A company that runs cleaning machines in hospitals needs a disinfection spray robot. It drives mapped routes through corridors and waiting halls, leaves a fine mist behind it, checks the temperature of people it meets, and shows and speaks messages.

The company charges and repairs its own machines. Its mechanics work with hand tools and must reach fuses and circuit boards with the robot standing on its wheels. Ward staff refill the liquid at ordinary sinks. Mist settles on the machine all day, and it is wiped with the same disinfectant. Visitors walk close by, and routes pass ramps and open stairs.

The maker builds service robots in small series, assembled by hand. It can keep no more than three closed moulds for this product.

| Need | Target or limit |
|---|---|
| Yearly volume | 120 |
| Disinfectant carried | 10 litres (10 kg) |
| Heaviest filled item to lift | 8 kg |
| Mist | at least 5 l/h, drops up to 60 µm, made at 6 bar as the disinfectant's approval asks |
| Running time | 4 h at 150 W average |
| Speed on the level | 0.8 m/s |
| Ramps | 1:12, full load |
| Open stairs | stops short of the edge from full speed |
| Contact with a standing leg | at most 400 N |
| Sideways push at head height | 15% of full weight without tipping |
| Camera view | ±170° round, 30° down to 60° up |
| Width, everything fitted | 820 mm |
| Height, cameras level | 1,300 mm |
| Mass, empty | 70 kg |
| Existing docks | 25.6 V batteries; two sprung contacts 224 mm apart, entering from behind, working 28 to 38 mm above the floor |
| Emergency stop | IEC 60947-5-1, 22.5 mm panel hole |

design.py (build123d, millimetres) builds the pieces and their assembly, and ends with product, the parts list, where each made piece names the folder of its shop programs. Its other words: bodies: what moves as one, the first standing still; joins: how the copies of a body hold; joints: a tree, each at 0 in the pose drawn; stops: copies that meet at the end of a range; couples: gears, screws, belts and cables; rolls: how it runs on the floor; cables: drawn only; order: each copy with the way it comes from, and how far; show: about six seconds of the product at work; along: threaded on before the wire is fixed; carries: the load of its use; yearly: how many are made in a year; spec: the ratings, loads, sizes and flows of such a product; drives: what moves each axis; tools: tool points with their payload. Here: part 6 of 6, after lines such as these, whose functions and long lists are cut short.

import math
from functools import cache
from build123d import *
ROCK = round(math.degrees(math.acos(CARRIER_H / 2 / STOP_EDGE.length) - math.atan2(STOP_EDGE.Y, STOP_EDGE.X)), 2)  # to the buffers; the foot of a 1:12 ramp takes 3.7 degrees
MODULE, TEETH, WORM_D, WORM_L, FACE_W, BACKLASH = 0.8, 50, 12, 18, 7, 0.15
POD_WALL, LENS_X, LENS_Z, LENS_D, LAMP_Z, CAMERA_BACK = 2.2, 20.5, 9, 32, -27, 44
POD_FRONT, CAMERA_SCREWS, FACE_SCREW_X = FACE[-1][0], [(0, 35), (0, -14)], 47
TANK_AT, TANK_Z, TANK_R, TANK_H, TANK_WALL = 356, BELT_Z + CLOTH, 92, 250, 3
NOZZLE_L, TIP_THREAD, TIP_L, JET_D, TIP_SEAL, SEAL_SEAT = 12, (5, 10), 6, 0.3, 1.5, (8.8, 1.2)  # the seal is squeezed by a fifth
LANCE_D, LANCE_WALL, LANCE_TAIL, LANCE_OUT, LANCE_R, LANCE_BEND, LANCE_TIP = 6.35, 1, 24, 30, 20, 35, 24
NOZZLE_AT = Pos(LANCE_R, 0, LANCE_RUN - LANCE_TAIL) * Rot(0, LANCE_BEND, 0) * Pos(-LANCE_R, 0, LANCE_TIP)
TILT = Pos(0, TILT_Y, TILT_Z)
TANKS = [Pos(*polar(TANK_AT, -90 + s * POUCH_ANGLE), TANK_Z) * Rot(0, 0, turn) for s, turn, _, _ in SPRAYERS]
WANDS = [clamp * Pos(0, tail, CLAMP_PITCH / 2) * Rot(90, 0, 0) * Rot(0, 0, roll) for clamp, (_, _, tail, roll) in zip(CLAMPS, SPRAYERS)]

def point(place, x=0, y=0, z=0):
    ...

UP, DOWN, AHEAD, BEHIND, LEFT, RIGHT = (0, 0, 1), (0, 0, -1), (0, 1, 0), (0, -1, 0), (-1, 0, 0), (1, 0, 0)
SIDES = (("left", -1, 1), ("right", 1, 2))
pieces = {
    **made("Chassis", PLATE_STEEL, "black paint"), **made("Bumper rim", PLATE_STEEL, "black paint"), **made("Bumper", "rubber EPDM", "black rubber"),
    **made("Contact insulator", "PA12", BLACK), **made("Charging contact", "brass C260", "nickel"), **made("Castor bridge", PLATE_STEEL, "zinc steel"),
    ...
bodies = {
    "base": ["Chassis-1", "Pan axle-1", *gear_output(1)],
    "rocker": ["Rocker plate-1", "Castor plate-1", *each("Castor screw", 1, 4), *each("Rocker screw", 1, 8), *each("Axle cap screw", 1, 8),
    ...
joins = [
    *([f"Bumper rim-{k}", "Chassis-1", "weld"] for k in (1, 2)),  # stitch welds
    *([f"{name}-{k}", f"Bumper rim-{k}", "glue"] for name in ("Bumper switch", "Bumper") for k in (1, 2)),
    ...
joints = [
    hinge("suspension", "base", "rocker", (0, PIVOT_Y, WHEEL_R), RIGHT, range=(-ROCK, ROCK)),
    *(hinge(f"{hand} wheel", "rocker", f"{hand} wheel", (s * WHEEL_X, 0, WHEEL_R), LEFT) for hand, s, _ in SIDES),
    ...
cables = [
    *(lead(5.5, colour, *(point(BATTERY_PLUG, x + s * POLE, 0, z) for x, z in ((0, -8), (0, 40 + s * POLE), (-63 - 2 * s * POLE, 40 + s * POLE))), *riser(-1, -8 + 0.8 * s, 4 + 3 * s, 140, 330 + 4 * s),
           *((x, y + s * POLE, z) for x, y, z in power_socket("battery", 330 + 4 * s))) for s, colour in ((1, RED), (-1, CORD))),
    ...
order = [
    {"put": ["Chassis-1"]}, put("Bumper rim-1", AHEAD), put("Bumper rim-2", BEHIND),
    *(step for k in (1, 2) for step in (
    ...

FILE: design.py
product = {
    "name": "Hospital disinfection spray robot",
    "yearly": 120,
    "pieces": pieces,
    "bodies": bodies,
    "joins": joins,
    "joints": joints,
    "stops": [{"joint": "suspension", "at": s * ROCK, "between": ["Wheel carrier-1", buffer]} for s, buffer in ((1, "Rubber buffer-1"), (-1, "Rubber buffer-3"))],
    # The pan wheel stands still on its axle, and the worm travels round it with the head
    "couples": [{"follows": "pan rotor", "drive": "head pan", "ratio": TEETH, "between": ["Pan worm-1", "Worm wheel-1"]},
                {"follows": "tilt rotor", "drive": "head tilt", "ratio": -TEETH, "between": ["Tilt worm-1", "Worm wheel-2"]}],
    "drives": [*({"joint": f"{hand} wheel", "by": [f"Hub stator-{k}", f"Hub rotor-{k}"], "rated": 6, "peak": 15, "speed": 540, "brake": True} for hand, _, k in SIDES),
               {"joint": "head pan", "by": ["Stepper stator-1", "Stepper rotor-1"], "rated": 1.5, "peak": 2.1, "speed": 60},
               {"joint": "head tilt", "by": ["Stepper stator-2", "Stepper rotor-2"], "rated": 1, "peak": 2.1, "speed": 40}],
    "tools": [{"on": "Pod face-1", "at": point(TILT, 0, POD_FRONT, LENS_Z), "payload_kg": 0}, *({"on": f"Tank-{k}", "at": point(TANKS[k - 1], z=TANK_WALL), "payload_kg": 5} for k in (1, 2))],
    "rolls": {"along": AHEAD, "wheels": [["left wheel", "Tyre-1"], ["right wheel", "Tyre-2"], ["front castor wheel", "Castor wheel-1"], ["rear castor wheel", "Castor wheel-2"]]},
    "carries": [{"on": [f"Pouch floor-{k}"], "newtons": 100} for k in (1, 2)],
    "cables": cables,
    "order": order,
    "show": [{"light": True, "seconds": 0.3}, {"move": {"left wand aim": 40, "right wand aim": 40}, "seconds": 0.8}, {"move": {"roll": 300, "head pan": 100, "head tilt": -20}, "seconds": 1.6},
             {"move": {"roll": 650, "head pan": -100, "head tilt": 40}, "seconds": 2.2}, {"move": {"roll": 800, "head pan": 0, "head tilt": 0, "left wand aim": 0, "right wand aim": 0}, "seconds": 1.4}],
    "spec": {"grams": 60000, "size": (None, None, 1300), "volts": 25.6, "watts": 150, "run_hours": 4,
             "flows": [{"of": "disinfectant", "bar": 6, "in": point(wand, z=2 - LANCE_TAIL), "out": point(wand * NOZZLE_AT, z=NOZZLE_L + TIP_L - 2.5), "bore": JET_D} for wand in WANDS]},
}
